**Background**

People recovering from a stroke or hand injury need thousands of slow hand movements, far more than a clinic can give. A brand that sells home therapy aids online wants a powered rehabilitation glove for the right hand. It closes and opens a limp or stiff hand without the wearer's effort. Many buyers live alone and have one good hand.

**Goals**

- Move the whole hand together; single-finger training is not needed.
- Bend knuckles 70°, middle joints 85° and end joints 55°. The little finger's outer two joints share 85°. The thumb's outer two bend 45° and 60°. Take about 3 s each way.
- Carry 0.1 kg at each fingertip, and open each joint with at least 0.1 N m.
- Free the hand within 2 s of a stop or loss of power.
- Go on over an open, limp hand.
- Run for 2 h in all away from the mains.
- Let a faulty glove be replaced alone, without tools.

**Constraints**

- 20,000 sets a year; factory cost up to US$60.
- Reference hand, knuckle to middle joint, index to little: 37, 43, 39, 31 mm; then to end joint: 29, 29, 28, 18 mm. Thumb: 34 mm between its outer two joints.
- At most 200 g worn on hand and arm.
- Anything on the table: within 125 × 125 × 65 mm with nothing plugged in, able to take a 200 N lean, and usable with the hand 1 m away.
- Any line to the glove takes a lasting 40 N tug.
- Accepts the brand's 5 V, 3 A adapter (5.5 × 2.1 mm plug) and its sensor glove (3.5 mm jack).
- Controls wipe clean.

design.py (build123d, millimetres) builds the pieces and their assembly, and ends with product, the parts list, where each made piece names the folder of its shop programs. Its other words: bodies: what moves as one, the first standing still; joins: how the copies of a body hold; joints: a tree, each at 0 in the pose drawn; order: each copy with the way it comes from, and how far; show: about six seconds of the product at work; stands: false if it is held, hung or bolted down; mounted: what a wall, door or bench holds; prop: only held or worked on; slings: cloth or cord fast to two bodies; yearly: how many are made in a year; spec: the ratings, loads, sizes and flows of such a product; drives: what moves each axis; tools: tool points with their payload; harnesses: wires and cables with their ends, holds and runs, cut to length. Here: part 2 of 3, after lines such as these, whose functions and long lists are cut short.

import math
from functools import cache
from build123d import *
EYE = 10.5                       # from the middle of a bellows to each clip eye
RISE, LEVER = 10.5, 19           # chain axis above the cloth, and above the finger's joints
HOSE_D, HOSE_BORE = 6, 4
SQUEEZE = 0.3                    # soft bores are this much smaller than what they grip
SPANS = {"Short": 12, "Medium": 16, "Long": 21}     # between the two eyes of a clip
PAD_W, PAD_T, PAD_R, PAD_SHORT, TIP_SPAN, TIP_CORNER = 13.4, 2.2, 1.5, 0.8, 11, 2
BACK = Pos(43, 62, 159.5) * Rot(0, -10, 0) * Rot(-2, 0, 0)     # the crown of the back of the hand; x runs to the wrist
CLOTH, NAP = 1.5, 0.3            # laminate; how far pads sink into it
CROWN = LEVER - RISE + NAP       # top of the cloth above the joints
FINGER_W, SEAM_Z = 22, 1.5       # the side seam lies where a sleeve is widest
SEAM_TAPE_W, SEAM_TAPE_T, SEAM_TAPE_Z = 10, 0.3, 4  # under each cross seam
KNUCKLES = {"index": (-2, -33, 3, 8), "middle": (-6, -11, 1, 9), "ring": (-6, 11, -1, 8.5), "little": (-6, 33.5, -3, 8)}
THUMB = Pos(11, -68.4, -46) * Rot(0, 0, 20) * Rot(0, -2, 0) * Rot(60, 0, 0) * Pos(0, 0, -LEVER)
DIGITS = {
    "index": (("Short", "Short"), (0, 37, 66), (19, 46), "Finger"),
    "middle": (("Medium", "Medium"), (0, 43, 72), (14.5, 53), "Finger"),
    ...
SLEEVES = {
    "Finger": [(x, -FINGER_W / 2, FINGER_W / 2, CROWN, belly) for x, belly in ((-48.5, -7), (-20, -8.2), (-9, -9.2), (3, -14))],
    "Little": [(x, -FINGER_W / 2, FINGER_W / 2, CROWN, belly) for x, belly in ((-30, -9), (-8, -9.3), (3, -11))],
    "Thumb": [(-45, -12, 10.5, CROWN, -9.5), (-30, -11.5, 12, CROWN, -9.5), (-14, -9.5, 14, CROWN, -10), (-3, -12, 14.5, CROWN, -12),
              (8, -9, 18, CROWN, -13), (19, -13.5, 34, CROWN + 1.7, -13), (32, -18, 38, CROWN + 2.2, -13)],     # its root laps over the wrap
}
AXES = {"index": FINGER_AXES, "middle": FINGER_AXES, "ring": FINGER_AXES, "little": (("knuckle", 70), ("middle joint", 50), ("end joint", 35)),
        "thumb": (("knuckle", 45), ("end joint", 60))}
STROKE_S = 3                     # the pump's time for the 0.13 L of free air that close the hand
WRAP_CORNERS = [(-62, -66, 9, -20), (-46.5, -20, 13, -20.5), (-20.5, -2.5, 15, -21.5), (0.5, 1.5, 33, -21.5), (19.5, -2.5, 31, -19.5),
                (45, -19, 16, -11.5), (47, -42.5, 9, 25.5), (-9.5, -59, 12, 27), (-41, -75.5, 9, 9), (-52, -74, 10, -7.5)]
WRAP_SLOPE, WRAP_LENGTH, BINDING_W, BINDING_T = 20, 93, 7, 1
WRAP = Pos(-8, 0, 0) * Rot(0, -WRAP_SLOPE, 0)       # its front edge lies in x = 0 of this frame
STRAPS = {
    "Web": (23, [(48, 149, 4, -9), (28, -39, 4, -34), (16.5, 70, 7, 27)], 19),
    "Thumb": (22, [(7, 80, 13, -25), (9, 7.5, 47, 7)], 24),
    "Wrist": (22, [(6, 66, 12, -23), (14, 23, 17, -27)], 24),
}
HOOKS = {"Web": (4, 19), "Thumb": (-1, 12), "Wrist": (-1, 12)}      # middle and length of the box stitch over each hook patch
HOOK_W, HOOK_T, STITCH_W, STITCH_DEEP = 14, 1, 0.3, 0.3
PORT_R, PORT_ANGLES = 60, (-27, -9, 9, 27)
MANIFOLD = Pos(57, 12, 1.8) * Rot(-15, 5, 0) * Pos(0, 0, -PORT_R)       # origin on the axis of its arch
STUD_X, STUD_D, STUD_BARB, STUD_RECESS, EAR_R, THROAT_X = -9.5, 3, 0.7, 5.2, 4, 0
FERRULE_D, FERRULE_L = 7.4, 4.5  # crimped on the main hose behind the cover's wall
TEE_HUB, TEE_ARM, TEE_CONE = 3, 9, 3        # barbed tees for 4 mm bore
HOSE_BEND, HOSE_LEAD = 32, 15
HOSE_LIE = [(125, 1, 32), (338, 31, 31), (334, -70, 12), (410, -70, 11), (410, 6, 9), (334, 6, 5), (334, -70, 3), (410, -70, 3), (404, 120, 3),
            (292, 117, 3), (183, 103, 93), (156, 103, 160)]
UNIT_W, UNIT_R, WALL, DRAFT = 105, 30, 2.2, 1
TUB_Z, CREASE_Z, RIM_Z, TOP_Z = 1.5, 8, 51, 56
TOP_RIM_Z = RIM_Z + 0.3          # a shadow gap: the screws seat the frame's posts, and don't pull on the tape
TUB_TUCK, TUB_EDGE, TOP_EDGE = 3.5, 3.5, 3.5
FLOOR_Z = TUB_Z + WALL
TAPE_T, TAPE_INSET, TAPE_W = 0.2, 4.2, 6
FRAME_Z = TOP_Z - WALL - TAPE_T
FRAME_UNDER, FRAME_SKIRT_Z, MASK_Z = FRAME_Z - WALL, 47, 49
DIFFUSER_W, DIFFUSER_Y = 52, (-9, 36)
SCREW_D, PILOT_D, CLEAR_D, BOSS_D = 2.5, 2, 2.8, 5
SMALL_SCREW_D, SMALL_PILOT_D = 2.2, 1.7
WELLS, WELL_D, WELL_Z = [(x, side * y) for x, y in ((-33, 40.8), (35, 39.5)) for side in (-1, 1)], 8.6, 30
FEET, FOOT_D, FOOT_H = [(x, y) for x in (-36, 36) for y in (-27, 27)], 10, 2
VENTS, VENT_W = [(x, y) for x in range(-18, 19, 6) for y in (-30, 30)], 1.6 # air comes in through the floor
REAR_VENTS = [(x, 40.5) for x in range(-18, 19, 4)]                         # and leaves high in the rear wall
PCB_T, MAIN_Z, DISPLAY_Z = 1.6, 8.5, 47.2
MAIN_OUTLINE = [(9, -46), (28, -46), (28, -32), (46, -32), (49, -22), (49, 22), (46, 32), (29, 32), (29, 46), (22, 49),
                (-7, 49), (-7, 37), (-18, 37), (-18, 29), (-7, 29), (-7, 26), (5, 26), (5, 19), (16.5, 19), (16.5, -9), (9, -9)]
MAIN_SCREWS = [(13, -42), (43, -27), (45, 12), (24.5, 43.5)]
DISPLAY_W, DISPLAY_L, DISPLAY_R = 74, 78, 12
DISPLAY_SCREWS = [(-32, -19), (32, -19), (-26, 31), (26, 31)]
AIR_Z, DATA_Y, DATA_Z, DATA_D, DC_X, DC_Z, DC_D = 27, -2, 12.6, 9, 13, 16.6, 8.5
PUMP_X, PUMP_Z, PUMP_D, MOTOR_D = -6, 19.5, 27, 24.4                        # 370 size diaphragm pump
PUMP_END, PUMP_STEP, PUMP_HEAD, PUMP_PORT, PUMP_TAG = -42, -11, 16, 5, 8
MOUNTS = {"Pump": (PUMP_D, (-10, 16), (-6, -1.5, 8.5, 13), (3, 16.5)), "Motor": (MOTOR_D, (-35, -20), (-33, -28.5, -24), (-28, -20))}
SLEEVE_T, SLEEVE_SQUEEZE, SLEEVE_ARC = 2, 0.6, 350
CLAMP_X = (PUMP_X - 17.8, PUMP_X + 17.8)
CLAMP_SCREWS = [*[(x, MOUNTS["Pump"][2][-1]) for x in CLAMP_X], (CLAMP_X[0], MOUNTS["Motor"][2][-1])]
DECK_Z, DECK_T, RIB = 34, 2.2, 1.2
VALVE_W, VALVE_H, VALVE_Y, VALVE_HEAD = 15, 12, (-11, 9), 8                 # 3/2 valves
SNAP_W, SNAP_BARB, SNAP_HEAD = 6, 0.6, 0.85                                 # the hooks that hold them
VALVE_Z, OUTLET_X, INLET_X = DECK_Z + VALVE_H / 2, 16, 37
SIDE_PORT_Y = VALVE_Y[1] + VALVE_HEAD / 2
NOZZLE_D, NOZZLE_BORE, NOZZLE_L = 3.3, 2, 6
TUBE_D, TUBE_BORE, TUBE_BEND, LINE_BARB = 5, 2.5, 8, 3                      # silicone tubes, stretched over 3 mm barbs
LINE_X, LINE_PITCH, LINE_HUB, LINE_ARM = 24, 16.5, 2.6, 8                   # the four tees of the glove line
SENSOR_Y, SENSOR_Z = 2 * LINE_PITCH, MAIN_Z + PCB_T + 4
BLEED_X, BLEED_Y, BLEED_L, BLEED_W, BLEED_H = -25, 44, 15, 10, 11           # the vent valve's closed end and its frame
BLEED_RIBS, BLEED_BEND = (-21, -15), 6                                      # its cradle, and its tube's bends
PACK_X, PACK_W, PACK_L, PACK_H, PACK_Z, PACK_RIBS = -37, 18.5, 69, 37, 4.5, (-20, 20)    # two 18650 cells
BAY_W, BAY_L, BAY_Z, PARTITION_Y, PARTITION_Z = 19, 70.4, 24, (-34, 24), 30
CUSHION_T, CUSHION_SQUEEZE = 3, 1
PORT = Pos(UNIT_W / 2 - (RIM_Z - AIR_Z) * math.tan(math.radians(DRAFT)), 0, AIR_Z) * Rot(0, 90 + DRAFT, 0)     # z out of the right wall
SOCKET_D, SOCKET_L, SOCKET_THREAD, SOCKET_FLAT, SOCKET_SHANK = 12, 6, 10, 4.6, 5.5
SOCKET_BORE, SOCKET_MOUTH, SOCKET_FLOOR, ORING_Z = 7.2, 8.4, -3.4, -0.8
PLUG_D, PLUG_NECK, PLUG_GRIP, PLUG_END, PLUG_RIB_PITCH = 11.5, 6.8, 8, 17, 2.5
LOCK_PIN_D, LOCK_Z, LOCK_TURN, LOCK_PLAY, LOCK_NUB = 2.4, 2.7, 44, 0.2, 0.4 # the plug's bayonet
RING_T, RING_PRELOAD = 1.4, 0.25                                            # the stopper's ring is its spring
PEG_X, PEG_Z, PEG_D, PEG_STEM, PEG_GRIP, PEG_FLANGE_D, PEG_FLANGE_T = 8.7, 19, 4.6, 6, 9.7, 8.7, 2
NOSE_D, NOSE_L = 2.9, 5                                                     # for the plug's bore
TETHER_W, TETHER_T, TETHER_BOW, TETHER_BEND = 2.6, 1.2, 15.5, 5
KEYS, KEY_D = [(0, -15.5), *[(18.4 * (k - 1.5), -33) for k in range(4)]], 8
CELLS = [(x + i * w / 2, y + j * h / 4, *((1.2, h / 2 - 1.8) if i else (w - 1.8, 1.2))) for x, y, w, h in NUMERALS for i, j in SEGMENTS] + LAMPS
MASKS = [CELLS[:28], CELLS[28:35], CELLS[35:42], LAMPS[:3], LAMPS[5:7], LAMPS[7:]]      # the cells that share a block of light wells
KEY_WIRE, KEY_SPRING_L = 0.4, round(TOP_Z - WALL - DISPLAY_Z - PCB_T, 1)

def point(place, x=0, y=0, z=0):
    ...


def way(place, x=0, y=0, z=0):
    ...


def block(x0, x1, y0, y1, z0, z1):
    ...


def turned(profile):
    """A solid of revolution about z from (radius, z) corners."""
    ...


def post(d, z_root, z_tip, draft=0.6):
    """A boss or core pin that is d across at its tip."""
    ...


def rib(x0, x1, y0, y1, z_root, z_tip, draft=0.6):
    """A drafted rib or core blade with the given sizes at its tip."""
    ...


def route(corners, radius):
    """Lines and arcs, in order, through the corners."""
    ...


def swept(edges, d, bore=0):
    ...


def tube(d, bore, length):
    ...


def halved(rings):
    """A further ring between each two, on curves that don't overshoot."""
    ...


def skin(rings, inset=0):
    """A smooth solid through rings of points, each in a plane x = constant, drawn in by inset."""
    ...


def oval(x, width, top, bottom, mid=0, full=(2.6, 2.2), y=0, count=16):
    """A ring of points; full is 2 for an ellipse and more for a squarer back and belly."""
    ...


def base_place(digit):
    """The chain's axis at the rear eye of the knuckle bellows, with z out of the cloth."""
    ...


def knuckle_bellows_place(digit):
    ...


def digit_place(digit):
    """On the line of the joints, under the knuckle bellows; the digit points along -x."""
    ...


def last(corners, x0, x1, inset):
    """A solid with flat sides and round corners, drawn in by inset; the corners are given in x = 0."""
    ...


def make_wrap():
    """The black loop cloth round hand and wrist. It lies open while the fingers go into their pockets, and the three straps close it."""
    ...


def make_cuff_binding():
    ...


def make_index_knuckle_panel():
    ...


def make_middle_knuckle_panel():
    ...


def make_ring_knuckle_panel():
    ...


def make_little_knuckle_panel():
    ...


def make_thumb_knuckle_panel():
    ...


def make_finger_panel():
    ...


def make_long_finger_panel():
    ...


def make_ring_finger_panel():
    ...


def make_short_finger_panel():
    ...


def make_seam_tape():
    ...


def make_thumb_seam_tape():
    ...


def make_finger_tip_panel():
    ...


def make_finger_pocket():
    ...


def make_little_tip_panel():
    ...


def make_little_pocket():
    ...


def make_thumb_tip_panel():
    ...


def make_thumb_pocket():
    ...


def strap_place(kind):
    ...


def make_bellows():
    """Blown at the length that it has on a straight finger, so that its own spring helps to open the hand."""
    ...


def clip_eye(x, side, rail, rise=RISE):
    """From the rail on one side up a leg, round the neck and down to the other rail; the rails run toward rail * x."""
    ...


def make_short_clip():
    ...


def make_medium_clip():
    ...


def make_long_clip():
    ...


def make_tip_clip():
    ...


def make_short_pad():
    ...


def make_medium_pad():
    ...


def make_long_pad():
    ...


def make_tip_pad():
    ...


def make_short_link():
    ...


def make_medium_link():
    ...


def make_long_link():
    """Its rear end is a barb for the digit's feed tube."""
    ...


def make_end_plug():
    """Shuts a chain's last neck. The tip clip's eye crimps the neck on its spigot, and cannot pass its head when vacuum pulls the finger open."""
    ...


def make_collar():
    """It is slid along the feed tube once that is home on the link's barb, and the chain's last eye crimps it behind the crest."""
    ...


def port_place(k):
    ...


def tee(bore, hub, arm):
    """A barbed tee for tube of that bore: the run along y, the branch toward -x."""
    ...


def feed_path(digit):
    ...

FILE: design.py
def make_little_feed_tube():
    return swept(feed_path("little"), HOSE_D, HOSE_BORE)


def main_hose_path():
    port = BACK * MANIFOLD * port_place(3)
    return route([point(PORT, z=PLUG_GRIP + 1.7), point(PORT, z=PLUG_END + HOSE_LEAD / 2), *HOSE_LIE,
                  point(port, TEE_HUB + HOSE_LEAD), point(port, TEE_HUB + 0.2)], HOSE_BEND)


def make_main_hose():
    return swept(main_hose_path(), HOSE_D, HOSE_BORE)


def make_ferrule():
    """Crimps the main hose on its barb, and leads a tug into the manifold's wall"""
    return tube(FERRULE_D, HOSE_D - SQUEEZE, FERRULE_L)


# ---------------------------------------------------------------- the wearer (props)
SKIN_GAP, THUMB_Y = CLOTH + 0.05, 2
PALM_ROWS = [(-12, 74, -12, -30), (-6, 77, -8, -35), (2, 78, -6, -38), (14, 78, -5, -42), (26, 70, -8, -44)]     # x, width, top, bottom
WRIST_ROWS = [(72, 48, -8, -49), (90, 50, -7, -52), (104, 51, -9, -54), (122, 54, -12, -57)]
SLEEVE_ROWS = [(0, 68, 33, -35), (7, 73, 32, -46), (18, 77, 29, -57), (33, 77, 29, -62), (48, 84, 32, -65), (63, 80, 27, -71),
               (78, 86, 29, -77), (93, 82, 30, -80), (108, 84, 25, -74), (116, 80, 22, -66)]
SLEEVE = Pos(113, 0, -41) * Rot(0, -2, 0)


def wrist():
    return skin([oval(x, w, top, bottom, (top + bottom) / 2, (2, 2), 3) for x, w, top, bottom in WRIST_ROWS])


def make_hand():
    with BuildPart() as part:
        add(last(WRAP_CORNERS, 9, WRAP_LENGTH, SKIN_GAP).moved(WRAP))
        add(wrist())
        add(skin([oval(x, w, top, bottom, -25, (2, 2.6)) for x, w, top, bottom in PALM_ROWS]))
        add(skin([oval(x, 19, 5, -8, -1, y=THUMB_Y) for x in (30, -DIGITS["thumb"][1][0])]).moved(THUMB))
    return part.part


def make_forearm():
    """In its sleeve."""
    with BuildPart() as part:
        add(skin(halved([oval(x, w, top, bottom, (top + bottom) / 2 + 4, (2.1, 1.9)) for x, w, top, bottom in SLEEVE_ROWS])))
        add(make_hand().moved(SLEEVE.inverse()), mode=Mode.SUBTRACT)
    return part.part


def phalanx(digit, k):
    _, joints, seams, kind = DIGITS[digit]
    length, y = -SLEEVES[kind][0][0], THUMB_Y * (digit == "thumb") / (1 + 2 * k)
    width, top, bottom = FINGER_W - 2 * SKIN_GAP - 0.8, CROWN - SKIN_GAP - SEAM_TAPE_T, SKIN_GAP + SLEEVES[kind][1][4]
    if k == len(joints) - 1:
        end = seams[-1] + length - 6
        rows = [(joints[k], 0.92, top, bottom + 0.9), (end - 10, 0.88, top, bottom + 2.2), (end - 4, 0.76, top - 0.2, bottom + 4), (end, 0.5, top - 1.2, bottom + 6.5)]
    elif k or digit == "thumb":
        rows = [(joints[k], 1, top - 1.5 * (digit == "thumb"), -10), (joints[k + 1], 0.92, top, bottom + 0.9)]
        rows.insert(1, ((joints[k] + joints[k + 1]) / 2, 0.97, top, bottom - 0.3))
    else:
        rows = [(joints[0], 0.82, top - 3.5, -11.5), (joints[0] + 13, 0.97, top - 0.8, -11.8), (joints[1] - 9, 1, top, -11.5), (joints[1], 1, top, -10.5)]
    with BuildPart() as part:
        add(skin([oval(-x, width * size, z1, z0, (z0 + z1) / 2, y=y) for x, size, z1, z0 in rows]))
        with BuildSketch(Plane.XZ):                         # the creases under the joints
            with Locations(*[(-x, 0) for x in joints[1:]]):
                Polygon((0, -1), (-7, -13), (9, -13), align=None)
        extrude(amount=width, both=True, mode=Mode.SUBTRACT)
    return part.part


# ---------------------------------------------------------------- pump unit: housing
def rounded_square(inset, z):
    with BuildSketch(Plane.XY.offset(z)) as sketch:
        RectangleRounded(UNIT_W - 2 * inset, UNIT_W - 2 * inset, UNIT_R - inset)
    return sketch.sketch


def cup(inset, z_rim, z_closed, edge):
    """A drafted rounded square from its rim to its closed end, which has a rounded edge."""
    with BuildPart() as part:
        extrude(rounded_square(inset, z_rim), amount=z_closed - z_rim, taper=DRAFT)
        fillet(part.edges().group_by(Axis.Z)[-1], edge)
    return part.part


@cache
def bowl(inset):
    """The tub's outside, drawn in by inset: a drafted wall that turns inward at a crease above the floor."""
    with BuildPart() as part:
        for z, more in ((RIM_Z, 0), (CREASE_Z + 0.3 * inset, 0), (TUB_Z + inset, TUB_TUCK - 0.5 * inset)):
            side = inset + more + (RIM_Z - z) * math.tan(math.radians(DRAFT))
            with BuildSketch(Plane.XY.offset(z)):
                RectangleRounded(UNIT_W - 2 * side, UNIT_W - 2 * side, UNIT_R - side)
        loft(ruled=True)
        fillet(part.edges().group_by(Axis.Z)[0], TUB_EDGE - inset)
    return part.part


def side_pins():
    """The holes in the right wall: the air socket's, with two flats, and one that passes the 8 mm grip of a 3.5 mm jack plug."""
    with BuildPart() as part:
        with BuildSketch(Plane.YZ.offset(UNIT_W / 2 - WALL - 1)):
            with Locations((0, AIR_Z)):
                Circle(SOCKET_THREAD / 2 + 0.15)
                Rectangle(2 * SOCKET_FLAT + 0.2, 2 * SOCKET_THREAD, mode=Mode.INTERSECT)
            with Locations((DATA_Y, DATA_Z)):
                Circle(DATA_D / 2)
        extrude(amount=30)
    return part.part


def rear_pins():
    """The holes in the rear wall: that for a 5.5 x 2.1 barrel plug, and the vents."""
    with BuildPart() as part:
        with BuildSketch(Plane.XZ.offset(WALL + 1 - UNIT_W / 2)):
            with Locations((DC_X, DC_Z)):
                Circle(DC_D / 2)
            with Locations(*REAR_VENTS):
                SlotOverall(10, VENT_W, rotation=90)
        extrude(amount=-30)
    return part.part


def pump_seat(kind, more=0):
    """The room for one sleeve, as cradle and clamp squeeze it."""
    d, (y0, y1), _, _ = MOUNTS[kind]
    return Solid.make_cylinder(d / 2 + SLEEVE_T - SLEEVE_SQUEEZE + more, y1 - y0 + 4, Plane((PUMP_X, y0 - 2, PUMP_Z), x_dir=(0, 0, -1), z_dir=(0, 1, 0)))


def battery_bay():
    """Takes a pack of 69 +/- 1, and flares at its mouth."""
    with BuildPart() as part:
        for z, more in ((PACK_Z, 0), (BAY_Z - 4, 0.4), (BAY_Z + 1, 3)):
            with BuildSketch(Plane((PACK_X, 0, z))):
                Rectangle(BAY_W + more, BAY_L + more)
        loft(ruled=True)
    return part.part


def make_tub():
    root, partition = FLOOR_Z - 0.5, PACK_X + BAY_W / 2 + 0.3
    with BuildPart() as fittings:
        for y in PACK_RIBS:
            add(rib(-UNIT_W / 2, partition + RIB / 2, y - RIB / 2, y + RIB / 2, root, BAY_Z))
        for x, y in WELLS[:2]:                              # stops for the battery's ends
            add(rib(x - RIB / 2, x + RIB / 2, *sorted((y, math.copysign(PACK_L / 2 - 2, y))), root, BAY_Z))
        add(battery_bay(), mode=Mode.SUBTRACT)
        add(rib(partition, partition + RIB, *PARTITION_Y, root, PARTITION_Z))              # shields the battery from the motor's heat
        with Locations(*WELLS):
            add(post(WELL_D, TUB_Z, WELL_Z + 1))
        with Locations(*MAIN_SCREWS):
            add(post(BOSS_D, TUB_Z, MAIN_Z))
        with Locations(*CLAMP_SCREWS):
            add(post(BOSS_D, root, DECK_Z - DECK_T))
        for kind, right in (("Pump", CLAMP_X[1]), ("Motor", PUMP_X + MOTOR_D / 2 + 2.2)):
            add([rib(partition + RIB / 2, right, y - RIB / 2, y + RIB / 2, root, PUMP_Z - 3) for y in MOUNTS[kind][2]])
            add(pump_seat(kind), mode=Mode.SUBTRACT)
        first, second = MOUNTS["Pump"][2][:2]               # a wall between these ribs props the valves' deck
        add(rib(CLAMP_X[1] - RIB / 2, CLAMP_X[1] + RIB / 2, first - 2, second + 1, root, DECK_Z - DECK_T))
        for ends in ((-UNIT_W / 2, PUMP_END - 0.6), (PUMP_HEAD + 1.6, PUMP_HEAD + 12)):     # stops for the pump's ends
            add(rib(PUMP_X - 3 - RIB / 2, PUMP_X - 3 + RIB / 2, *ends, root, 11))
        near, far = (BLEED_Y + side * (BLEED_W / 2 + 0.15) for side in (-1, 1))
        for x in BLEED_RIBS:                                # the vent valve's cradle, and a stop for its end
            add(rib(x - RIB / 2, x + RIB / 2, near - RIB, UNIT_W / 2, root, AIR_Z))
        add(rib(BLEED_X, BLEED_X + BLEED_L, near, far, AIR_Z + 1, AIR_Z - BLEED_H / 2), mode=Mode.SUBTRACT)
        add(rib(BLEED_X - 0.2 - RIB, BLEED_X - 0.2, BLEED_Y, UNIT_W / 2, root, AIR_Z - 2.5))
        add(rib(BLEED_RIBS[1] - RIB / 2, BLEED_RIBS[1] + RIB / 2, near - 9, near, root, MAIN_Z))      # props the board under that valve's plug
        add(bowl(WALL / 2), mode=Mode.INTERSECT)
    with BuildPart() as part:
        add(bowl(0))
        add(bowl(WALL), mode=Mode.SUBTRACT)
        add(fittings.part)
        with Locations(*WELLS):                             # screw wells, with a seat for each of the frame's posts
            add(post(5.4, 0, WELL_Z - WALL), mode=Mode.SUBTRACT)
            add(turned([(0, WELL_Z - 3), (CLEAR_D / 2, WELL_Z - 3), (CLEAR_D / 2, WELL_Z), (BOSS_D / 2 + 0.15, WELL_Z), (BOSS_D / 2 + 0.6, WELL_Z + 1), (0, WELL_Z + 1)]), mode=Mode.SUBTRACT)
        with Locations(*MAIN_SCREWS):
            add(post(SMALL_PILOT_D, MAIN_Z, FLOOR_Z - 0.2), mode=Mode.SUBTRACT)
        with Locations(*CLAMP_SCREWS):
            add(post(PILOT_D - 0.25, DECK_Z - DECK_T, DECK_Z - 14), mode=Mode.SUBTRACT)
        with BuildSketch(Plane.XY.offset(TUB_Z)):
            with Locations(*FEET):
                Circle(FOOT_D / 2 + 0.2)
        extrude(amount=FOOT_H - TUB_Z, mode=Mode.SUBTRACT)
        with BuildSketch(Plane.XY.offset(TUB_Z)):           # pump and buzzer breathe through these slots
            with Locations(*VENTS):
                SlotOverall(16, VENT_W, rotation=90)
        extrude(amount=WALL, mode=Mode.SUBTRACT)
        add([side_pins(), rear_pins()], mode=Mode.SUBTRACT)
    return part.part


def make_top():
    with BuildPart() as part:
        add(cup(0.3, TOP_RIM_Z, TOP_Z, TOP_EDGE))
        add(cup(WALL, TOP_RIM_Z, TOP_Z - WALL, TOP_EDGE - WALL), mode=Mode.SUBTRACT)
    return part.part


def make_top_tape():
    """Double-sided tape between frame and top"""
    with BuildPart() as part:
        extrude(rounded_square(TAPE_INSET, 0), amount=TAPE_T)
        extrude(rounded_square(TAPE_INSET + TAPE_W, 0), amount=TAPE_T, mode=Mode.SUBTRACT)
    return part.part


def make_diffuser():
    """Self-adhesive opal film over the light wells"""
    with BuildPart() as part:
        with BuildSketch():
            RectangleRounded(DIFFUSER_W, DIFFUSER_Y[1] - DIFFUSER_Y[0], 2)
        extrude(amount=TAPE_T)
    return part.part


def make_frame():
    """Carries the top and the display board; a white well round each LED leads its light to one segment of the diffuser"""
    root = FRAME_UNDER + 0.5
    with BuildPart() as part:
        add(cup(WALL + 0.3, FRAME_SKIRT_Z, FRAME_Z, 1.6))
        chamfer(part.edges().group_by(Axis.Z)[0], 0.5)
        add(cup(WALL + 1.8, FRAME_SKIRT_Z, FRAME_UNDER, 0.8), mode=Mode.SUBTRACT)
        for cells in MASKS:
            xs, ys = ([cell[k] + side * (cell[k + 2] / 2 + RIB) for cell in cells for side in (-1, 1)] for k in (0, 1))
            add(rib(min(xs), max(xs), min(ys), max(ys), root, MASK_Z))
        with Locations(*WELLS):
            add(post(BOSS_D, root, WELL_Z))
            add(post(PILOT_D - 0.35, WELL_Z, WELL_Z + 17), mode=Mode.SUBTRACT)
        with Locations(*DISPLAY_SCREWS):
            add(post(BOSS_D, root, DISPLAY_Z + PCB_T))
            add(post(SMALL_PILOT_D, DISPLAY_Z + PCB_T, FRAME_Z), mode=Mode.SUBTRACT)
        for y in PACK_RIBS:                                 # these hold the battery down
            add(rib(PACK_X - 8, PACK_X - 0.6, y - 0.7, y + 0.7, root, PACK_Z + PACK_H + CUSHION_T - CUSHION_SQUEEZE))
        x = BLEED_X + BLEED_L / 2                           # and this one the vent valve
        add(rib(x - RIB / 2, x + RIB / 2, BLEED_Y - 3, BLEED_Y + 3, root, AIR_Z + BLEED_H / 2 + 0.2))
        add([rib(x - w / 2, x + w / 2, y - h / 2, y + h / 2, MASK_Z, FRAME_Z, DRAFT) for x, y, w, h in CELLS], mode=Mode.SUBTRACT)
        with Locations(*KEYS):
            add(post(KEY_D + 1, FRAME_UNDER, FRAME_Z, 5), mode=Mode.SUBTRACT)
    return part.part


SNAPS = [Pos(x, sum(VALVE_Y) / 2, 0) * Rot(0, 0, turn) for x in (OUTLET_X, INLET_X) for turn in (0, 180)]


def snap_window():
    """The room under a hook's barb, which a blade of the mould cores through the deck."""
    return rib(VALVE_W / 2 - SNAP_BARB - 0.6, VALVE_W / 2 + 0.2, -SNAP_W / 2 - 0.3, SNAP_W / 2 + 0.3, DECK_Z - DECK_T - 1, DECK_Z + VALVE_H + 0.1)


def snap_hook():
    with BuildPart() as part:
        add(rib(VALVE_W / 2 - SNAP_BARB, VALVE_W / 2 + 0.2 + RIB, -SNAP_W / 2, SNAP_W / 2, DECK_Z - 1, DECK_Z + VALVE_H + 0.1 + SNAP_HEAD))
        chamfer(part.edges().group_by(Axis.Z)[-1].sort_by(Axis.X)[0], SNAP_BARB + 0.05)
    return part.part


def make_pump_clamp():
    """A strap over the pump's head, one over its motor, and a deck with a ribbed pocket and two hooks for each valve"""
    under, (y0, y1), head, motor = DECK_Z - DECK_T, VALVE_Y, MOUNTS["Pump"][3], MOUNTS["Motor"][3]
    left, spine, toe, deck, right = CLAMP_X[0] - 3.6, CLAMP_X[0] + 3.6, PUMP_X + 11.5, OUTLET_X - 9.8, INLET_X + 9.8
    with BuildPart() as part:
        with BuildSketch(Plane.XY.offset(under)) as plan:
            Polygon((left, motor[0]), (toe, motor[0]), (toe, motor[1]), (spine, motor[1]), (spine, head[0]), (deck, head[0]), (deck, y0 - 2),
                    (right, y0 - 2), (right, head[1]), (left, head[1]), align=None)
            fillet(plan.vertices(), 1)
            with Locations(*CLAMP_SCREWS):
                Circle(CLEAR_D / 2, mode=Mode.SUBTRACT)
        extrude(amount=DECK_T)
        add(rib(left + 0.1, left + 1.1, motor[0] + 1, head[1] - 1, under + 1, DECK_Z + 3))          # keeps the battery off the screws
        for y in (motor[0] + 0.2, motor[1] - 0.2 - RIB):    # these stiffen the motor's strap
            add(rib(left + 0.6, toe - 3, y, y + RIB, under + 1, DECK_Z + 2.5))
        for kind, (_, _, _, edges) in MOUNTS.items():
            add(pump_seat(kind, DECK_T) & block(left, right, *edges, under, RIM_Z))
            add(pump_seat(kind), mode=Mode.SUBTRACT)
        with Locations(*SNAPS):
            add(snap_hook())
            add(snap_window(), mode=Mode.SUBTRACT)
            for side in (-1, 1):
                add(rib(VALVE_W / 2 + 0.2, VALVE_W / 2 + 0.2 + RIB, *sorted((side * (SNAP_W / 2 + 1.5), side * (y1 - y0) / 2)), under + 1, DECK_Z + 7))
        for x in (OUTLET_X, INLET_X):
            for y in (y0 - 0.2 - RIB, y1 + 0.2):
                add(rib(x - 0.5, x + 6, y, y + RIB, under + 1, DECK_Z + 1.8))
    return part.part


def sleeve(kind):
    d, (y0, y1), _, _ = MOUNTS[kind]
    with BuildPart() as part:
        with BuildSketch(Plane.XZ):
            with Locations((d / 2, 0)):
                Rectangle(SLEEVE_T, y1 - y0, align=Align.MIN)
        revolve(axis=Axis.Z, revolution_arc=SLEEVE_ARC)
    return part.part


def make_pump_sleeve():
    return sleeve("Pump")


def make_motor_sleeve():
    return sleeve("Motor")


def make_battery_cushion():
    with BuildPart() as part:
        with BuildSketch():
            RectangleRounded(12, 52, 2)
        extrude(amount=CUSHION_T)
    return part.part


def make_main_board():
    with BuildPart() as part:
        with BuildSketch() as plan:
            Polygon(*MAIN_OUTLINE, align=None)
            fillet(plan.vertices(), 1)
            with Locations(*MAIN_SCREWS):
                Circle(2.7 / 2, mode=Mode.SUBTRACT)
        extrude(amount=PCB_T)
    return part.part

def make_display_board():
    with BuildPart() as part:
        with BuildSketch():
            RectangleRounded(DISPLAY_W, DISPLAY_L, DISPLAY_R)
            with Locations(*DISPLAY_SCREWS):
                Circle(2.7 / 2, mode=Mode.SUBTRACT)
        extrude(amount=PCB_T)
    return part.part


def make_key_spring():
    """Carries a key's electrode up to the top; its tail, which is soldered through the board, is left off"""
    return tube(KEY_D, KEY_D - 2 * KEY_WIRE, KEY_SPRING_L)


# ---------------------------------------------------------------- pump unit: air port
def socket_bore(beyond=0):
    """The O-ring seals behind the bayonet's slots, and passes them in the wider mouth."""
    end, bore, mouth = -SOCKET_SHANK - NOZZLE_L, SOCKET_BORE / 2, SOCKET_MOUTH / 2
    return turned([(0, end), (0.85, end), (0.95, SOCKET_FLOOR), (bore - 0.04, SOCKET_FLOOR), (bore, 0.3), (mouth - 0.04, 1.5), (mouth, SOCKET_L - 0.4),
                   (mouth + 0.2, SOCKET_L), (mouth + 0.2, SOCKET_L + 1 + beyond), (0, SOCKET_L + 1 + beyond)])


def make_air_socket():
    """Two bayonet slots with a nub behind which each pin locks, an M10 x 0.75 shank with two flats, and a 3 mm barb."""
    end, seat, floor = -SOCKET_SHANK - NOZZLE_L, LOCK_Z + LOCK_PIN_D / 2, LOCK_Z - LOCK_PIN_D / 2 - LOCK_NUB - LOCK_PLAY
    reach = SOCKET_D / 2 * math.sin(math.radians(LOCK_TURN / 2)) + LOCK_PIN_D / 2 + LOCK_PLAY
    with BuildPart() as part:
        add(turned([(0, end), (1.45, end), (1.75, end + 2.5), (1.6, end + 2.5), (1.65, -SOCKET_SHANK), (SOCKET_THREAD / 2 - 0.4, -SOCKET_SHANK),
                    (SOCKET_THREAD / 2, 0.4 - SOCKET_SHANK), (SOCKET_THREAD / 2, 0), (SOCKET_D / 2, 0), (SOCKET_D / 2, SOCKET_L), (0, SOCKET_L)]))
        add([socket_bore(), *[block(-6, 6, *sorted((side * SOCKET_FLAT, side * 6)), end, 0) for side in (-1, 1)]], mode=Mode.SUBTRACT)
        for side in (-1, 1):
            with BuildSketch(Plane((0, 0, 0), x_dir=(side, 0, 0), z_dir=(0, -side, 0))):
                Polygon((-reach, floor), (reach, floor), (reach, seat), (1, seat), (0.6, seat - LOCK_NUB), (0.2, seat - LOCK_NUB), (-LOCK_PLAY, seat),
                        (-LOCK_PLAY, SOCKET_L), (-reach, SOCKET_L), align=None)
            extrude(amount=SOCKET_D, mode=Mode.SUBTRACT)
    return part.part


def make_air_plug():
    """A spigot with a groove for a 4.5 x 1.5 O-ring, two bayonet pins, a groove for the stopper, a ribbed grip, and a socket in which the hose is bonded."""
    spigot, ribs = SOCKET_BORE / 2 - LOCK_PLAY, []
    for k in range(4):
        z = PLUG_GRIP + k * PLUG_RIB_PITCH
        ribs += [(PLUG_D / 2 - 0.3, z), (PLUG_D / 2, z + 0.3), (PLUG_D / 2, z + 1.1), (PLUG_D / 2 - 0.3, z + 1.4), (4.6, z + 1.5), (4.6, z + PLUG_RIB_PITCH - 0.1)]
    tip, guide, groove = SOCKET_FLOOR + LOCK_NUB + 0.3, SOCKET_MOUTH / 2 - LOCK_PLAY, PLUG_GRIP - RING_T
    with BuildPart() as part:
        add(turned([(0, tip), (spigot - 0.3, tip), (spigot, tip + 0.3), (spigot, ORING_Z - 1), (2.4, ORING_Z - 1), (2.4, ORING_Z + 1), (spigot, ORING_Z + 1),
                    (spigot, 0.6), (guide, 1.8), (guide, groove), (PLUG_NECK / 2, groove), (PLUG_NECK / 2, PLUG_GRIP), *ribs[:-2],
                    (HOSE_D / 2 + 0.4, PLUG_END), (0, PLUG_END)]))
        with BuildSketch(Plane.XZ):
            with Locations((0, LOCK_Z)):
                Circle(LOCK_PIN_D / 2)
        extrude(amount=SOCKET_D / 2 - 0.4, both=True)
        add(turned([(0, tip), (1.4, tip), (1.25, PLUG_GRIP + 1.5), (HOSE_D / 2 + 0.02, PLUG_GRIP + 1.5), (HOSE_D / 2 + 0.1, PLUG_END), (0, PLUG_END)]), mode=Mode.SUBTRACT)
    return part.part


def make_o_ring():
    with BuildPart() as part:
        Torus(3, 0.75)
    return part.part


LIP_R, LIP_Z = 5.3, SOCKET_L - RING_PRELOAD - PLUG_GRIP + RING_T


def make_stopper():
    """Its nose shuts the plug's bore when the glove is put away. Its ring sits in the plug's groove, and its lip
    presses on the socket's mouth, so that the plug must be pushed in before its pins pass the nubs."""
    bore, peg, flange, top = (PLUG_NECK - SQUEEZE) / 2, PEG_D / 2, PEG_FLANGE_D / 2, PEG_FLANGE_T + PEG_GRIP
    tether = route([(LIP_R - 0.5, 0, RING_T / 2), (TETHER_BOW, 0, RING_T / 2), (PEG_X + flange - 1.3, 0, PEG_Z + PEG_FLANGE_T / 2)], TETHER_BEND)
    with BuildPart() as part:
        add(turned([(bore, 0), (LIP_R - 0.8, 0), (LIP_R, LIP_Z), (LIP_R + 0.4, LIP_Z), (LIP_R, 0), (PLUG_D / 2, 0.1), (PLUG_D / 2, RING_T), (bore, RING_T)]))
        with BuildSketch(Plane(tether[0] @ 0, x_dir=(0, 1, 0), z_dir=(1, 0, 0))):
            Ellipse(TETHER_W / 2, TETHER_T / 2)
        sweep(path=Wire(tether))
        with Locations((PEG_X, 0, PEG_Z)):
            add(turned([(0, -PEG_STEM - NOSE_L), (NOSE_D / 2 - 0.4, -PEG_STEM - NOSE_L), (NOSE_D / 2, 1 - PEG_STEM - NOSE_L), (NOSE_D / 2, -PEG_STEM),
                        (peg, 0.5 - PEG_STEM), (peg, 0), (flange - 0.5, 0.1), (flange, 0.6), (flange, PEG_FLANGE_T - 0.6), (flange - 0.5, PEG_FLANGE_T - 0.1),
                        (peg, PEG_FLANGE_T), (peg, top - 0.6), (peg - 0.6, top - 0.1), (0, top)]))
    return part.part


def make_socket_nut():
    with BuildPart() as part:
        with BuildSketch():
            RegularPolygon(6, 6, major_radius=False)
            Circle(SOCKET_THREAD / 2, mode=Mode.SUBTRACT)
        extrude(amount=2)
    return part.part


# ---------------------------------------------------------------- pump unit: bought air parts
def make_pump():
    """Along z, which is the unit's y; outlet and inlet lie one above the other."""
    with BuildPart() as part:
        add(turned([(0, PUMP_END - 1.5), (3.2, PUMP_END - 1.5), (3.2, PUMP_END), (MOTOR_D / 2 - 0.8, PUMP_END), (MOTOR_D / 2, PUMP_END + 0.8), (MOTOR_D / 2, PUMP_STEP),
                    (PUMP_D / 2, PUMP_STEP), (PUMP_D / 2, PUMP_HEAD), (PUMP_D / 2 - 1, PUMP_HEAD + 1), (0, PUMP_HEAD + 1)]))
        with Locations(*[(0, side * PUMP_PORT, PUMP_HEAD + 1) for side in (-1, 1)]):
            Cylinder(NOZZLE_D / 2, 2 * NOZZLE_L)
            Cylinder(NOZZLE_BORE / 2, 2 * NOZZLE_L, mode=Mode.SUBTRACT)
        with Locations((0, 0, PUMP_HEAD - NOZZLE_L)):       # the diaphragm chamber
            Cylinder(9, 4, mode=Mode.SUBTRACT)
        with Locations(*[(0, side * PUMP_TAG, PUMP_END) for side in (-1, 1)]):     # solder tags
            Box(2, 0.5, 5)
    return part.part


def make_valve():
    """Along z: the common port at the head's end, the port that is open without current at the other end, the switched one toward -x."""
    y0, y1 = VALVE_Y
    with BuildPart() as part:
        add(block(-VALVE_W / 2, VALVE_W / 2, -VALVE_H / 2, VALVE_H / 2, y0, y1))
        add(block(1 - VALVE_W / 2, VALVE_W / 2 - 1, -VALVE_H, VALVE_H, y0 + 1.2, y1 - 1.2), mode=Mode.SUBTRACT)
        add(turned([(0, y0 - NOZZLE_L), (NOZZLE_D / 2, y0 - NOZZLE_L), (NOZZLE_D / 2, y0), (5.7, y0), (5.7, y1), (3.7, y1), (3.7, y1 + VALVE_HEAD),
                    (NOZZLE_D / 2, y1 + VALVE_HEAD), (NOZZLE_D / 2, y1 + VALVE_HEAD + NOZZLE_L), (0, y1 + VALVE_HEAD + NOZZLE_L)]))
        for d, mode in ((NOZZLE_D, Mode.ADD), (NOZZLE_BORE - 0.1, Mode.SUBTRACT)):
            with BuildSketch(Plane((0, 0, SIDE_PORT_Y), z_dir=(-1, 0, 0))):
                Circle(d / 2)
            extrude(amount=VALVE_HEAD / 2 + NOZZLE_L, mode=mode)
        Cylinder(NOZZLE_BORE / 2, 60, mode=Mode.SUBTRACT)
    return part.part


def make_vent_valve():
    """Along z, with its port at the far end. It is drawn shut, as it is with current; without, its spring opens the port to the room."""
    with BuildPart() as part:
        add(block(-BLEED_H / 2, BLEED_H / 2, -BLEED_W / 2, BLEED_W / 2, 0, BLEED_L))
        add(block(1 - BLEED_H / 2, BLEED_H / 2 - 1, -BLEED_W, BLEED_W, 1, BLEED_L - 1), mode=Mode.SUBTRACT)
        add(turned([(0, 1), (BLEED_H / 2 - 1.3, 1), (BLEED_H / 2 - 1.3, BLEED_L), (NOZZLE_D / 2, BLEED_L), (NOZZLE_D / 2, BLEED_L + NOZZLE_L),
                    (NOZZLE_BORE / 2, BLEED_L + NOZZLE_L), (NOZZLE_BORE / 2, BLEED_L - 1), (0, BLEED_L - 1)]))
        Cylinder(NOZZLE_BORE / 2, 6, mode=Mode.SUBTRACT)
    return part.part


def make_filter():
    """A porous cap that is pushed on a valve's room port: filter on the inlet, silencer on the outlet."""
    return turned([(NOZZLE_D / 2 - 0.04, 0), (2.8, 0), (2.8, 3), (3.6, 3), (3.6, 10), (3, 10.6), (0, 10.6), (0, 9), (NOZZLE_D / 2 - 0.04, 9)])


def make_relief_valve():
    return turned([(NOZZLE_BORE / 2, 0), (NOZZLE_D / 2, 0), (NOZZLE_D / 2, 5), (4, 5), (4, 12), (3, 12), (3, 14), (1, 14), (1, 10), (0, 10), (0, 7), (NOZZLE_BORE / 2, 7)])


def make_line_tee():
    return tee(LINE_BARB, LINE_HUB, LINE_ARM)


def make_pressure_sensor():
    with BuildPart() as part:
        add(block(-3.5, 3.5, -3.5, 3.5, 0, 3.5))
        add(tube(NOZZLE_D, 1.2, 8.8))
    return part.part


def tube_paths():
    """The bent silicone tubes of the air circuit."""
    head, rear = VALVE_Y[1] + VALVE_HEAD + 0.5, VALVE_Y[0] - 0.5
    turn, front = head + NOZZLE_L + TUBE_BEND - 0.5, -LINE_PITCH - LINE_ARM
    over = Vector(OUTLET_X - VALVE_HEAD / 2 - NOZZLE_L - TUBE_BEND, -LINE_PITCH, VALVE_Z)
    first_tee = Vector(LINE_X, -LINE_PITCH, AIR_Z)
    corners = {
        "Outlet": [(PUMP_X, head, PUMP_Z + PUMP_PORT), (PUMP_X, turn, PUMP_Z + PUMP_PORT), (OUTLET_X, turn, VALVE_Z), (OUTLET_X, head, VALVE_Z)],
        "Inlet": [(PUMP_X, head, PUMP_Z - PUMP_PORT), (PUMP_X, turn, PUMP_Z - PUMP_PORT), (LINE_X - 2, turn, AIR_Z + 6),
                  (INLET_X, turn, VALVE_Z), (INLET_X, head, VALVE_Z)],
        "Pressure": [(OUTLET_X - VALVE_HEAD / 2 - 0.5, SIDE_PORT_Y, VALVE_Z), (over.X, SIDE_PORT_Y, VALVE_Z), over, first_tee + (over - first_tee).normalized() * LINE_HUB],
    }
    port = BLEED_X + BLEED_L + 0.5
    vent = [(LINE_X, SENSOR_Y + LINE_HUB, AIR_Z), (LINE_X, SENSOR_Y + LINE_ARM + BLEED_BEND + 0.8, AIR_Z), (port + NOZZLE_L + 1, BLEED_Y, AIR_Z), (port, BLEED_Y, AIR_Z)]
    loop = Edge.make_tangent_arc((INLET_X, front, VALVE_Z), (0, -1, 0), (LINE_X, front, AIR_Z))
    vacuum = [Edge.make_line((INLET_X, rear, VALVE_Z), loop @ 0), loop, Edge.make_line(loop @ 1, first_tee - Vector(0, LINE_HUB, 0))]
    return {"Vacuum": vacuum, "Vent": route(vent, BLEED_BEND), **{name: route(c, TUBE_BEND) for name, c in corners.items()}}


def make_outlet_tube():
    return swept(tube_paths()["Outlet"], TUBE_D, TUBE_BORE)


def make_inlet_tube():
    return swept(tube_paths()["Inlet"], TUBE_D, TUBE_BORE)


def make_pressure_tube():
    return swept(tube_paths()["Pressure"], TUBE_D, TUBE_BORE)


def make_vacuum_tube():
    return swept(tube_paths()["Vacuum"], TUBE_D, TUBE_BORE)


def make_vent_tube():
    return swept(tube_paths()["Vent"], TUBE_D, TUBE_BORE)


def make_sensor_tube():
    return tube(TUBE_D, TUBE_BORE, AIR_Z - LINE_HUB - SENSOR_Z)


JOINER_L = LINE_PITCH - 2 * LINE_HUB
SOCKET_TUBE_L = 19.5


def make_joiner_tube():
    return tube(TUBE_D, TUBE_BORE, JOINER_L)


def make_socket_tube():
    return tube(TUBE_D, TUBE_BORE, SOCKET_TUBE_L)


# ---------------------------------------------------------------- other bought parts
def make_battery():
    with BuildPart() as part:
        with BuildSketch(Plane.XZ):
            RectangleRounded(PACK_W, PACK_H, 7, align=(Align.CENTER, Align.MIN))
        extrude(amount=PACK_L / 2, both=True)
    return part.part


def screw(d, length):
    """A pan-head screw for plastics, with a cross recess."""
    with BuildPart() as part:
        add(turned([(0, -length), (0.1 * d, -length), (d / 2, 0.8 * d - length), (d / 2, 0), (0.95 * d, 0), (0.95 * d, 0.48 * d), (0.65 * d, 0.83 * d), (0, 0.83 * d)]))
        with BuildSketch(Plane.XY.offset(0.83 * d)):
            Rectangle(d, 0.22 * d)
            Rectangle(0.22 * d, d)
        extrude(amount=-0.45 * d, mode=Mode.SUBTRACT)
    return part.part


def make_housing_screw():
    return screw(SCREW_D, 10)


def make_board_screw():
    return screw(SMALL_SCREW_D, 6)


def make_foot():
    return turned([(0, -FOOT_H), (4.2, -FOOT_H), (FOOT_D / 2, 0), (0, 0)])


# ---------------------------------------------------------------- copies: where each lies, what it moves with, and what holds it
PLACES, BODIES, JOINS, JOINTS, SLINGS, DRIVES, FINGERTIPS = {}, {"frame": []}, [], [], [], [], []
ALONG_X, ALONG_Y, UPSIDE_DOWN = Rot(0, 90, 0), Rot(-90, 0, 0), Rot(180, 0, 0)
UP, DOWN = Vector(0, 0, 1), Vector(0, 0, -1)
WORK_KPA, RELIEF_KPA = 130, 145
# A bellows pushes with 16 N and gives 0.31 N m on a straight finger. As the joint closes, the folds' spring and their arching take more and more of it.
# What is left at the end of a stroke of so many degrees, in N m, at the working and at the relief pressure:
END_TORQUE = {45: (0.17, 0.19), 55: (0.14, 0.15), 60: (0.12, 0.14), 70: (0.095, 0.105), 85: (0.05, 0.06)}       # vacuum opens with 0.11 to 0.15


def put(piece, place, body="frame"):
    PLACES.setdefault(piece, []).append(place)
    name = f"{piece}-{len(PLACES[piece])}"
    BODIES.setdefault(body, []).append(name)
    return name


def join(copy, how, *others):
    JOINS.extend([copy, other, how] for other in others)
    return copy


def step(copies, side, travel=30):
    return {"put": copies if isinstance(copies, list) else [copies], "from": Vector(side), "travel": travel}


def wound_on(copy):
    return {"put": [copy], "in_place": "wound"}


def between(start, end):
    return Plane(start, z_dir=end - start).location


def place_digit(digit):
    """The wearer's finger, its cloth and its actuator chain; returns the steps of each."""
    clips, joints, seams, kind = DIGITS[digit]
    title, here, base = digit.title(), BACK * digit_place(digit), BACK * base_place(digit)
    parts = ("proximal", "distal") if digit == "thumb" else ("proximal", "middle", "distal")
    links = ["frame", *[f"{digit} {part}" for part in parts]]
    ahead, above = way(here, x=-1), way(here, z=1)

    # Cloth: one panel over each joint, and the pocket under the tip
    panels = [join(put(f"{title} knuckle panel", here, links[1]), "sew", "Wrap-1")]
    if digit != "thumb":
        piece = {"middle": "Long finger panel", "ring": "Ring finger panel", "little": "Short finger panel"}.get(digit, "Finger panel")
        panels.append(join(put(piece, here, links[2]), "sew", panels[-1]))
    tip = here * Pos(-seams[-1], 0, 0)
    panels.append(join(put(f"{kind} tip panel", tip, links[-1]), "sew", panels[-1]))
    belly = join(put(f"{kind} pocket", tip, links[-1]), "sew", panels[-1])
    SLINGS.append([belly, links[-2], links[-1]])
    tapes = [join(put("Thumb seam tape" if digit == "thumb" else "Seam tape", here * Pos(-x, 0, 0), links[k + 1]), "glue", *panels[k:k + 2]) for k, x in enumerate(seams)]
    sewing = [step(panels[0], ahead), step(tapes, ahead), *[step(p, above) for p in panels[1:]], step(belly, -above, 15)]

    # Chain: bellows, links and the end plug are pushed together in turn, each neck over a barb. The feed tube goes on
    # the bare barb, and its collar after it; then each clip is hooked over its two necks, its eyes are closed, and its pad goes on
    holders = []

    def saddle(size, place, body, *cloths):
        clip = put(f"{size} clip", place, body)
        foot = join(put(f"{size} pad", place * Pos(0, 0, -RISE), body), "glue", clip, *cloths)
        holders.append(step(clip, way(place, *(clip_eye(0, -1, 1)[3] % 0)), 20))
        if size == "Tip":
            holders.append(step(foot, way(place, x=-1), 12))
            return [clip, put("End plug", place * Pos(TIP_SPAN, 0, 0) * ALONG_X * UPSIDE_DOWN, body)]
        holders.append(step(foot, way(place, z=-1), 12))
        return [clip, put(f"{size} link", place * ALONG_X, body)]

    behind = saddle("Long", base, links[0], "Wrap-1")
    pipes = [{"put": behind[1:]}]
    collar = join(put("Collar", base * Pos(SPANS["Long"], 0, 0) * ALONG_X, links[0]), "crimp", behind[0])
    if digit != "thumb":
        feed = put(f"{title} feed tube", BACK)
        join(feed, "press", behind[1], collar, f"Manifold tee-{list(KNUCKLES).index(digit) + 1}")
        feeding = [step(feed, way(base, x=1), 10), {"put": [collar], "along": feed}]
    else:                                                   # the thumb's tube is a harness, which is pushed on just before this step
        feeding = [step(collar, way(base, x=1), 10)]
    x, actuators = 0, []
    for k, size in enumerate((*clips, "Tip")):
        at_tip = size == "Tip"
        body, span = links[-1 if at_tip else k + 1], SPANS.get(size, TIP_SPAN)
        middle = here * Pos(x, 0, LEVER) if k else BACK * knuckle_bellows_place(digit)
        folds = put("Bellows", middle * ALONG_X, links[k])
        front = saddle(size, here * Pos(x - EYE - span, 0, LEVER), body, *(panels[-1:] if at_tip else panels[k:k + 2]))
        pipes += [step(pipe, way(middle, x=-1), 10) for pipe in (folds, *front[1:])]
        join(folds, "press", behind[1], *front[1:])
        join(folds, "crimp", behind[0], front[0])
        SLINGS.append([folds, links[k], body])              # no cloth, but a bellows that unfolds between two phalanges
        actuators.append(folds)
        x, behind = x - 2 * EYE - span, front

    form = [step(put(f"{title} {part} phalanx", here, body), ahead) for part, body in zip(parts, links[1:])]
    axes = AXES[digit]
    for k, (joint, sweep_angle) in enumerate(axes):
        JOINTS.append({"name": f"{digit} {joint}", "type": "hinge", "on": links[k], "moves": links[k + 1], "at": point(here, -joints[k]),
                       "axis": way(here, y=-1), "range": [0, sweep_angle], "flexes": panels[k]})
        # The bellows lengthens and the cloth under it doesn't, so the joint curls; it is rated at the end of its stroke, where it is weakest
        shared = k >= len(actuators) - 1
        rated, peak = END_TORQUE[sum(angle for _, angle in axes[len(actuators) - 1:]) if shared else sweep_angle]
        DRIVES.append({"joint": f"{digit} {joint}", "by": [actuators[-1 if shared else k], panels[k]], "speed": sweep_angle // STROKE_S, "rated": rated, "peak": peak})
        if k == len(actuators):
            DRIVES[-1]["with"] = DRIVES[-2]["joint"]
    FINGERTIPS.append({"on": belly, "at": point(tip, 15 + SLEEVES[kind][0][0], 0, -6.5), "payload_kg": 0.1})
    return form, sewing, [{"group": f"{digit} chain", "steps": pipes + feeding + holders}, {"put": [f"@{digit} chain"], "path": [way(base, x=-7), above * 30]}]


def place_glove():
    form = [step([put("Hand", BACK), put("Forearm", BACK * SLEEVE)], UP)]
    wrap = put("Wrap", BACK * WRAP)
    sewing, chains = [wound_on(wrap), wound_on(join(put("Cuff binding", BACK * WRAP), "sew", wrap))], []
    for digit in DIGITS:
        for steps, more in zip((form, sewing, chains), place_digit(digit)):
            steps += more
    knuckles = [f"{digit.title()} knuckle panel-1" for digit in KNUCKLES]
    for panel, neighbour in zip(knuckles, knuckles[1:]):
        join(panel, "sew", neighbour)
    # A strap is sewn to the palm's flap at its root and crosses the gap; its hook patch clings to the pile on the other side
    straps = []
    for kind in STRAPS:
        place = BACK * strap_place(kind)
        hooks = put("Hook patch" if kind == "Web" else "Short hook patch", place * Pos(HOOKS[kind][0], 0, -HOOK_T))
        straps += [step(hooks, way(place, z=1)), wound_on(join(put(f"{kind} strap", place), "sew", wrap, hooks))]

    # Manifold: four tees in a row; the outer ones also take the thumb's tube and the main hose
    here = BACK * MANIFOLD
    floor = join(put("Manifold base", here), "sew", wrap)
    tees = [put("Manifold tee", here * port_place(k) * Rot(0, 0, turn)) for k, turn in enumerate((-90, 0, 0, 90))]
    gallery = [{"put": [tees[0]]}]
    for k in range(3):
        bridge = join(put("Bridge tube", here * Rot(2 * PORT_ANGLES[2] * (1 - k), 0, 0)), "press", *tees[k:k + 2])
        gallery += [step(bridge, way(here * port_place(k), y=1), 10), step(tees[k + 1], way(here * port_place(k + 1), y=1), 10)]
    port = here * port_place(3)
    ferrule = put("Ferrule", port * Pos(TEE_HUB + 0.4, 0, 0) * ALONG_X)
    gallery.append(step(ferrule, way(port, x=1), 12))
    piping = [step(floor, way(here, z=1)), {"group": "gallery", "steps": gallery}, step("@gallery", way(here, z=1))]
    hose = join(join(put("Main hose", Pos()), "press", tees[3]), "glue", "Air plug-1")
    join(ferrule, "crimp", hose)
    # The hose is bonded into its plug and crimped on its tee on the bench
    closing = [{"put": [hose], "in_place": "threaded"}]
    # The cover goes down behind the catch, and is pushed forward until its ears snap on the studs
    closing.append({"put": [join(put("Manifold cover", here), "snap", floor)], "path": [way(here, x=STUD_BARB), way(here, z=30)]})
    return form + sewing + straps + piping + chains + closing


def place_unit():
    tub, board = put("Tub", Pos()), put("Main board", Pos(0, 0, MAIN_Z))
    socket, nut = put("Air socket", PORT), put("Socket nut", PORT * Pos(0, 0, -WALL - 2))
    sensor = join(put("Pressure sensor", Pos(LINE_X, SENSOR_Y, MAIN_Z + PCB_T)), "solder", board)
    pack = put("Battery", Pos(PACK_X, 0, PACK_Z))
    cushion = join(put("Battery cushion", Pos(PACK_X, 0, PACK_Z + PACK_H)), "glue", pack)
    pump_place = Pos(PUMP_X, 0, PUMP_Z) * ALONG_Y
    pump, clamp = put("Pump", pump_place), put("Pump clamp", Pos())
    sleeves = [join(put(f"{kind} sleeve", pump_place * Pos(0, 0, ends[0]) * Rot(0, 0, 180)), "glue", pump) for kind, (_, ends, _, _) in MOUNTS.items()]
    outlet, inlet = (join(put("Valve", Pos(x, 0, VALVE_Z) * ALONG_Y), "snap", clamp) for x in (OUTLET_X, INLET_X))
    silencer = join(put("Filter", Pos(OUTLET_X, VALVE_Y[0] - 1, VALVE_Z) * Rot(90, 0, 0)), "press", outlet)
    intake = join(put("Filter", Pos(INLET_X - 4.5, SIDE_PORT_Y, VALVE_Z) * Rot(0, -90, 0)), "press", inlet)

    # The glove line: both valves meet at the first tee, the second feeds the socket, the third the relief valve, the last the sensor and the vent valve
    branch = -(tube_paths()["Pressure"][-1] % 1)
    tees = [put("Line tee", Pos(LINE_X, k * LINE_PITCH, AIR_Z) * Rot(0, turn, 0)) for k, turn in ((-1, math.degrees(math.asin(branch.Z))), (0, 180), (1, 180), (2, -90))]
    relief = put("Relief valve", Pos(LINE_X + LINE_HUB + JOINER_L - 5, LINE_PITCH, AIR_Z) * ALONG_X)
    joiners = [join(put("Joiner tube", Pos(LINE_X, (k - 1) * LINE_PITCH + LINE_HUB, AIR_Z) * ALONG_Y), "press", *tees[k:k + 2]) for k in range(3)]
    riser = join(put("Sensor tube", Pos(LINE_X, SENSOR_Y, SENSOR_Z)), "press", tees[3], sensor)
    vent = put("Vent valve", Pos(BLEED_X, BLEED_Y, AIR_Z) * ALONG_X)
    stub = join(put("Joiner tube", Pos(LINE_X + LINE_HUB, LINE_PITCH, AIR_Z) * ALONG_X), "press", tees[2], relief)
    spur = join(put("Socket tube", between(Vector(LINE_X + LINE_HUB, 0, AIR_Z), point(PORT, z=-SOCKET_SHANK - 2))), "press", tees[1], socket)
    hoses = [join(put(f"{name} tube", Pos()), "press", *ends) for name, ends in
             {"Vent": (tees[3], vent), "Inlet": (pump, inlet), "Outlet": (pump, outlet), "Vacuum": (inlet, tees[0]), "Pressure": (outlet, tees[0])}.items()]

    frame, display = put("Frame", Pos()), put("Display board", Pos(0, 0, DISPLAY_Z))
    springs = [join(put("Key spring", Pos(x, y, DISPLAY_Z + PCB_T)), "solder", display) for x, y in KEYS]
    film = join(put("Diffuser", Pos(0, sum(DIFFUSER_Y) / 2, FRAME_Z)), "glue", frame)
    top = put("Top", Pos())
    tape = join(put("Top tape", Pos(0, 0, FRAME_Z)), "glue", frame, top)

    plug, outward = put("Air plug", PORT * Rot(0, 0, LOCK_TURN / 2)), way(PORT, z=1)
    seal = join(put("O-ring", PORT * Pos(0, 0, ORING_Z)), "press", plug)
    stopper = join(put("Stopper", PORT * Pos(0, 0, PLUG_GRIP - RING_T) * Rot(0, 0, 100)), "press", plug)
    return [
        {"put": [tub]},
        {"group": "main board", "steps": [{"put": [board]}, step(sensor, UP, 10)]}, step("@main board", UP, 60),
        step([put("Board screw", Pos(x, y, MAIN_Z + PCB_T)) for x, y in MAIN_SCREWS], UP, 60),
        step(socket, outward), step(nut, -outward, 12), step(pack, UP, 60), step(cushion, UP),
        {"group": "glove line", "steps": [{"put": [tees[1]]}, step(joiners[0], (0, -1, 0)), step(tees[0], (0, -1, 0)), step(joiners[1], (0, 1, 0)),
                                          step(tees[2], (0, 1, 0)), step(joiners[2], (0, 1, 0)), step(tees[3], (0, 1, 0)),
                                          step([stub, spur], (1, 0, 0)), step(relief, (1, 0, 0))]},
        {"put": ["@glove line"], "path": [[-5.5, 0, 0], [0, 0, 40]]},
        {"put": [riser], "in_place": "threaded"},           # the line's soft end is lifted to push it on
        step(vent, UP, 40),
        {"group": "pump", "steps": [{"put": [pump]}, step(sleeves[0], (0, 1, 0), 40), step(sleeves[1], (0, -1, 0))]}, step("@pump", UP, 60),
        step(clamp, UP), step([put("Housing screw", Pos(x, y, DECK_Z)) for x, y in CLAMP_SCREWS], UP, 40),
        {"group": "outlet valve", "steps": [{"put": [outlet]}, step(silencer, (0, -1, 0))]}, step("@outlet valve", UP),
        {"group": "inlet valve", "steps": [{"put": [inlet]}, step(intake, (-1, 0, 0))]}, step("@inlet valve", UP),
        *[{"put": [hose], "in_place": "threaded"} for hose in hoses],       # bent by hand and pushed on at both ends
        {"group": "display", "steps": [{"put": [display]}, step(springs, UP, 10)]},
        {"group": "lid", "steps": [{"put": [frame]}, step([tape, film], UP, 10), step(top, UP, 15), step("@display", DOWN),
                                   step([put("Board screw", Pos(x, y, DISPLAY_Z) * UPSIDE_DOWN) for x, y in DISPLAY_SCREWS], DOWN)]},
        step("@lid", UP, 45), step([put("Housing screw", Pos(x, y, WELL_Z - WALL) * UPSIDE_DOWN) for x, y in WELLS], DOWN, 45),
        step([join(put("Foot", Pos(x, y, FOOT_H)), "glue", tub) for x, y in FEET], DOWN, 10),
        {"group": "plug", "steps": [{"put": [plug]}, step(stopper, -outward, 15), step(seal, -outward, 10)]},
        {**step("@plug", outward, 15), "turn": {"at": PORT.position, "axis": outward, "angle": -LOCK_TURN}},
    ]


ORDER = place_unit() + place_glove()


def copies(piece, shape):
    return [place * shape for place in PLACES[piece]]


if __name__ == "__main__":
    assembly = Compound(children=[
        *copies("Tub", make_tub()),  # Tub
        *copies("Main board", make_main_board()),  # Main board
        *copies("Air socket", make_air_socket()),  # Air socket
        *copies("Socket nut", make_socket_nut()),  # Socket nut
        *copies("Pressure sensor", make_pressure_sensor()),  # Pressure sensor
        *copies("Battery", make_battery()),  # Battery
        *copies("Battery cushion", make_battery_cushion()),  # Battery cushion
        *copies("Pump", make_pump()),  # Pump
        *copies("Pump clamp", make_pump_clamp()),  # Pump clamp
        *copies("Pump sleeve", make_pump_sleeve()),  # Pump sleeve
        *copies("Motor sleeve", make_motor_sleeve()),  # Motor sleeve
        *copies("Valve", make_valve()),  # Valve
        *copies("Filter", make_filter()),  # Filter
        *copies("Line tee", make_line_tee()),  # Line tee
        *copies("Relief valve", make_relief_valve()),  # Relief valve
        *copies("Joiner tube", make_joiner_tube()),  # Joiner tube
        *copies("Socket tube", make_socket_tube()),  # Socket tube
        *copies("Sensor tube", make_sensor_tube()),  # Sensor tube
        *copies("Vent valve", make_vent_valve()),  # Vent valve
        *copies("Vent tube", make_vent_tube()),  # Vent tube
        *copies("Inlet tube", make_inlet_tube()),  # Inlet tube
        *copies("Outlet tube", make_outlet_tube()),  # Outlet tube
        *copies("Vacuum tube", make_vacuum_tube()),  # Vacuum tube
        *copies("Pressure tube", make_pressure_tube()),  # Pressure tube
        *copies("Frame", make_frame()),  # Frame
        *copies("Display board", make_display_board()),  # Display board
        *copies("Key spring", make_key_spring()),  # Key spring
        *copies("Diffuser", make_diffuser()),  # Diffuser
        *copies("Top", make_top()),  # Top
        *copies("Top tape", make_top_tape()),  # Top tape
        *copies("Air plug", make_air_plug()),  # Air plug
        *copies("O-ring", make_o_ring()),  # O-ring
        *copies("Stopper", make_stopper()),  # Stopper
        *copies("Board screw", make_board_screw()),  # Board screw
        *copies("Housing screw", make_housing_screw()),  # Housing screw
        *copies("Foot", make_foot()),  # Foot
        *copies("Hand", make_hand()),  # Hand
        *copies("Forearm", make_forearm()),  # Forearm
        *copies("Wrap", make_wrap()),  # Wrap
        *copies("Cuff binding", make_cuff_binding()),  # Cuff binding
        *copies("Index knuckle panel", make_index_knuckle_panel()),  # Index knuckle panel
        *copies("Middle knuckle panel", make_middle_knuckle_panel()),  # Middle knuckle panel
        *copies("Ring knuckle panel", make_ring_knuckle_panel()),  # Ring knuckle panel
        *copies("Little knuckle panel", make_little_knuckle_panel()),  # Little knuckle panel
        *copies("Thumb knuckle panel", make_thumb_knuckle_panel()),  # Thumb knuckle panel
        *copies("Finger panel", make_finger_panel()),  # Finger panel
        *copies("Long finger panel", make_long_finger_panel()),  # Long finger panel
        *copies("Ring finger panel", make_ring_finger_panel()),  # Ring finger panel
        *copies("Short finger panel", make_short_finger_panel()),  # Short finger panel
        *copies("Finger tip panel", make_finger_tip_panel()),  # Finger tip panel
        *copies("Little tip panel", make_little_tip_panel()),  # Little tip panel
        *copies("Thumb tip panel", make_thumb_tip_panel()),  # Thumb tip panel
        *copies("Finger pocket", make_finger_pocket()),  # Finger pocket
        *copies("Little pocket", make_little_pocket()),  # Little pocket
        *copies("Thumb pocket", make_thumb_pocket()),  # Thumb pocket
        *copies("Seam tape", make_seam_tape()),  # Seam tape
        *copies("Thumb seam tape", make_thumb_seam_tape()),  # Thumb seam tape
        *copies("Bellows", make_bellows()),  # Bellows
        *copies("End plug", make_end_plug()),  # End plug
        *copies("Long link", make_long_link()),  # Long link
        *copies("Short link", make_short_link()),  # Short link
        *copies("Medium link", make_medium_link()),  # Medium link
        *copies("Collar", make_collar()),  # Collar
        *copies("Long clip", make_long_clip()),  # Long clip
        *copies("Short clip", make_short_clip()),  # Short clip
        *copies("Tip clip", make_tip_clip()),  # Tip clip
        *copies("Medium clip", make_medium_clip()),  # Medium clip
        *copies("Long pad", make_long_pad()),  # Long pad

        *copies("Short pad", make_short_pad()),  # Short pad
        *copies("Tip pad", make_tip_pad()),  # Tip pad
        *copies("Medium pad", make_medium_pad()),  # Medium pad
        *copies("Index proximal phalanx", phalanx("index", 0)),  # Index proximal phalanx
        *copies("Index middle phalanx", phalanx("index", 1)),  # Index middle phalanx
        *copies("Index distal phalanx", phalanx("index", 2)),  # Index distal phalanx
        *copies("Middle proximal phalanx", phalanx("middle", 0)),  # Middle proximal phalanx
        *copies("Middle middle phalanx", phalanx("middle", 1)),  # Middle middle phalanx
        *copies("Middle distal phalanx", phalanx("middle", 2)),  # Middle distal phalanx
        *copies("Ring proximal phalanx", phalanx("ring", 0)),  # Ring proximal phalanx
        *copies("Ring middle phalanx", phalanx("ring", 1)),  # Ring middle phalanx
        *copies("Ring distal phalanx", phalanx("ring", 2)),  # Ring distal phalanx
        *copies("Little proximal phalanx", phalanx("little", 0)),  # Little proximal phalanx
        *copies("Little middle phalanx", phalanx("little", 1)),  # Little middle phalanx
        *copies("Little distal phalanx", phalanx("little", 2)),  # Little distal phalanx
        *copies("Thumb proximal phalanx", phalanx("thumb", 0)),  # Thumb proximal phalanx
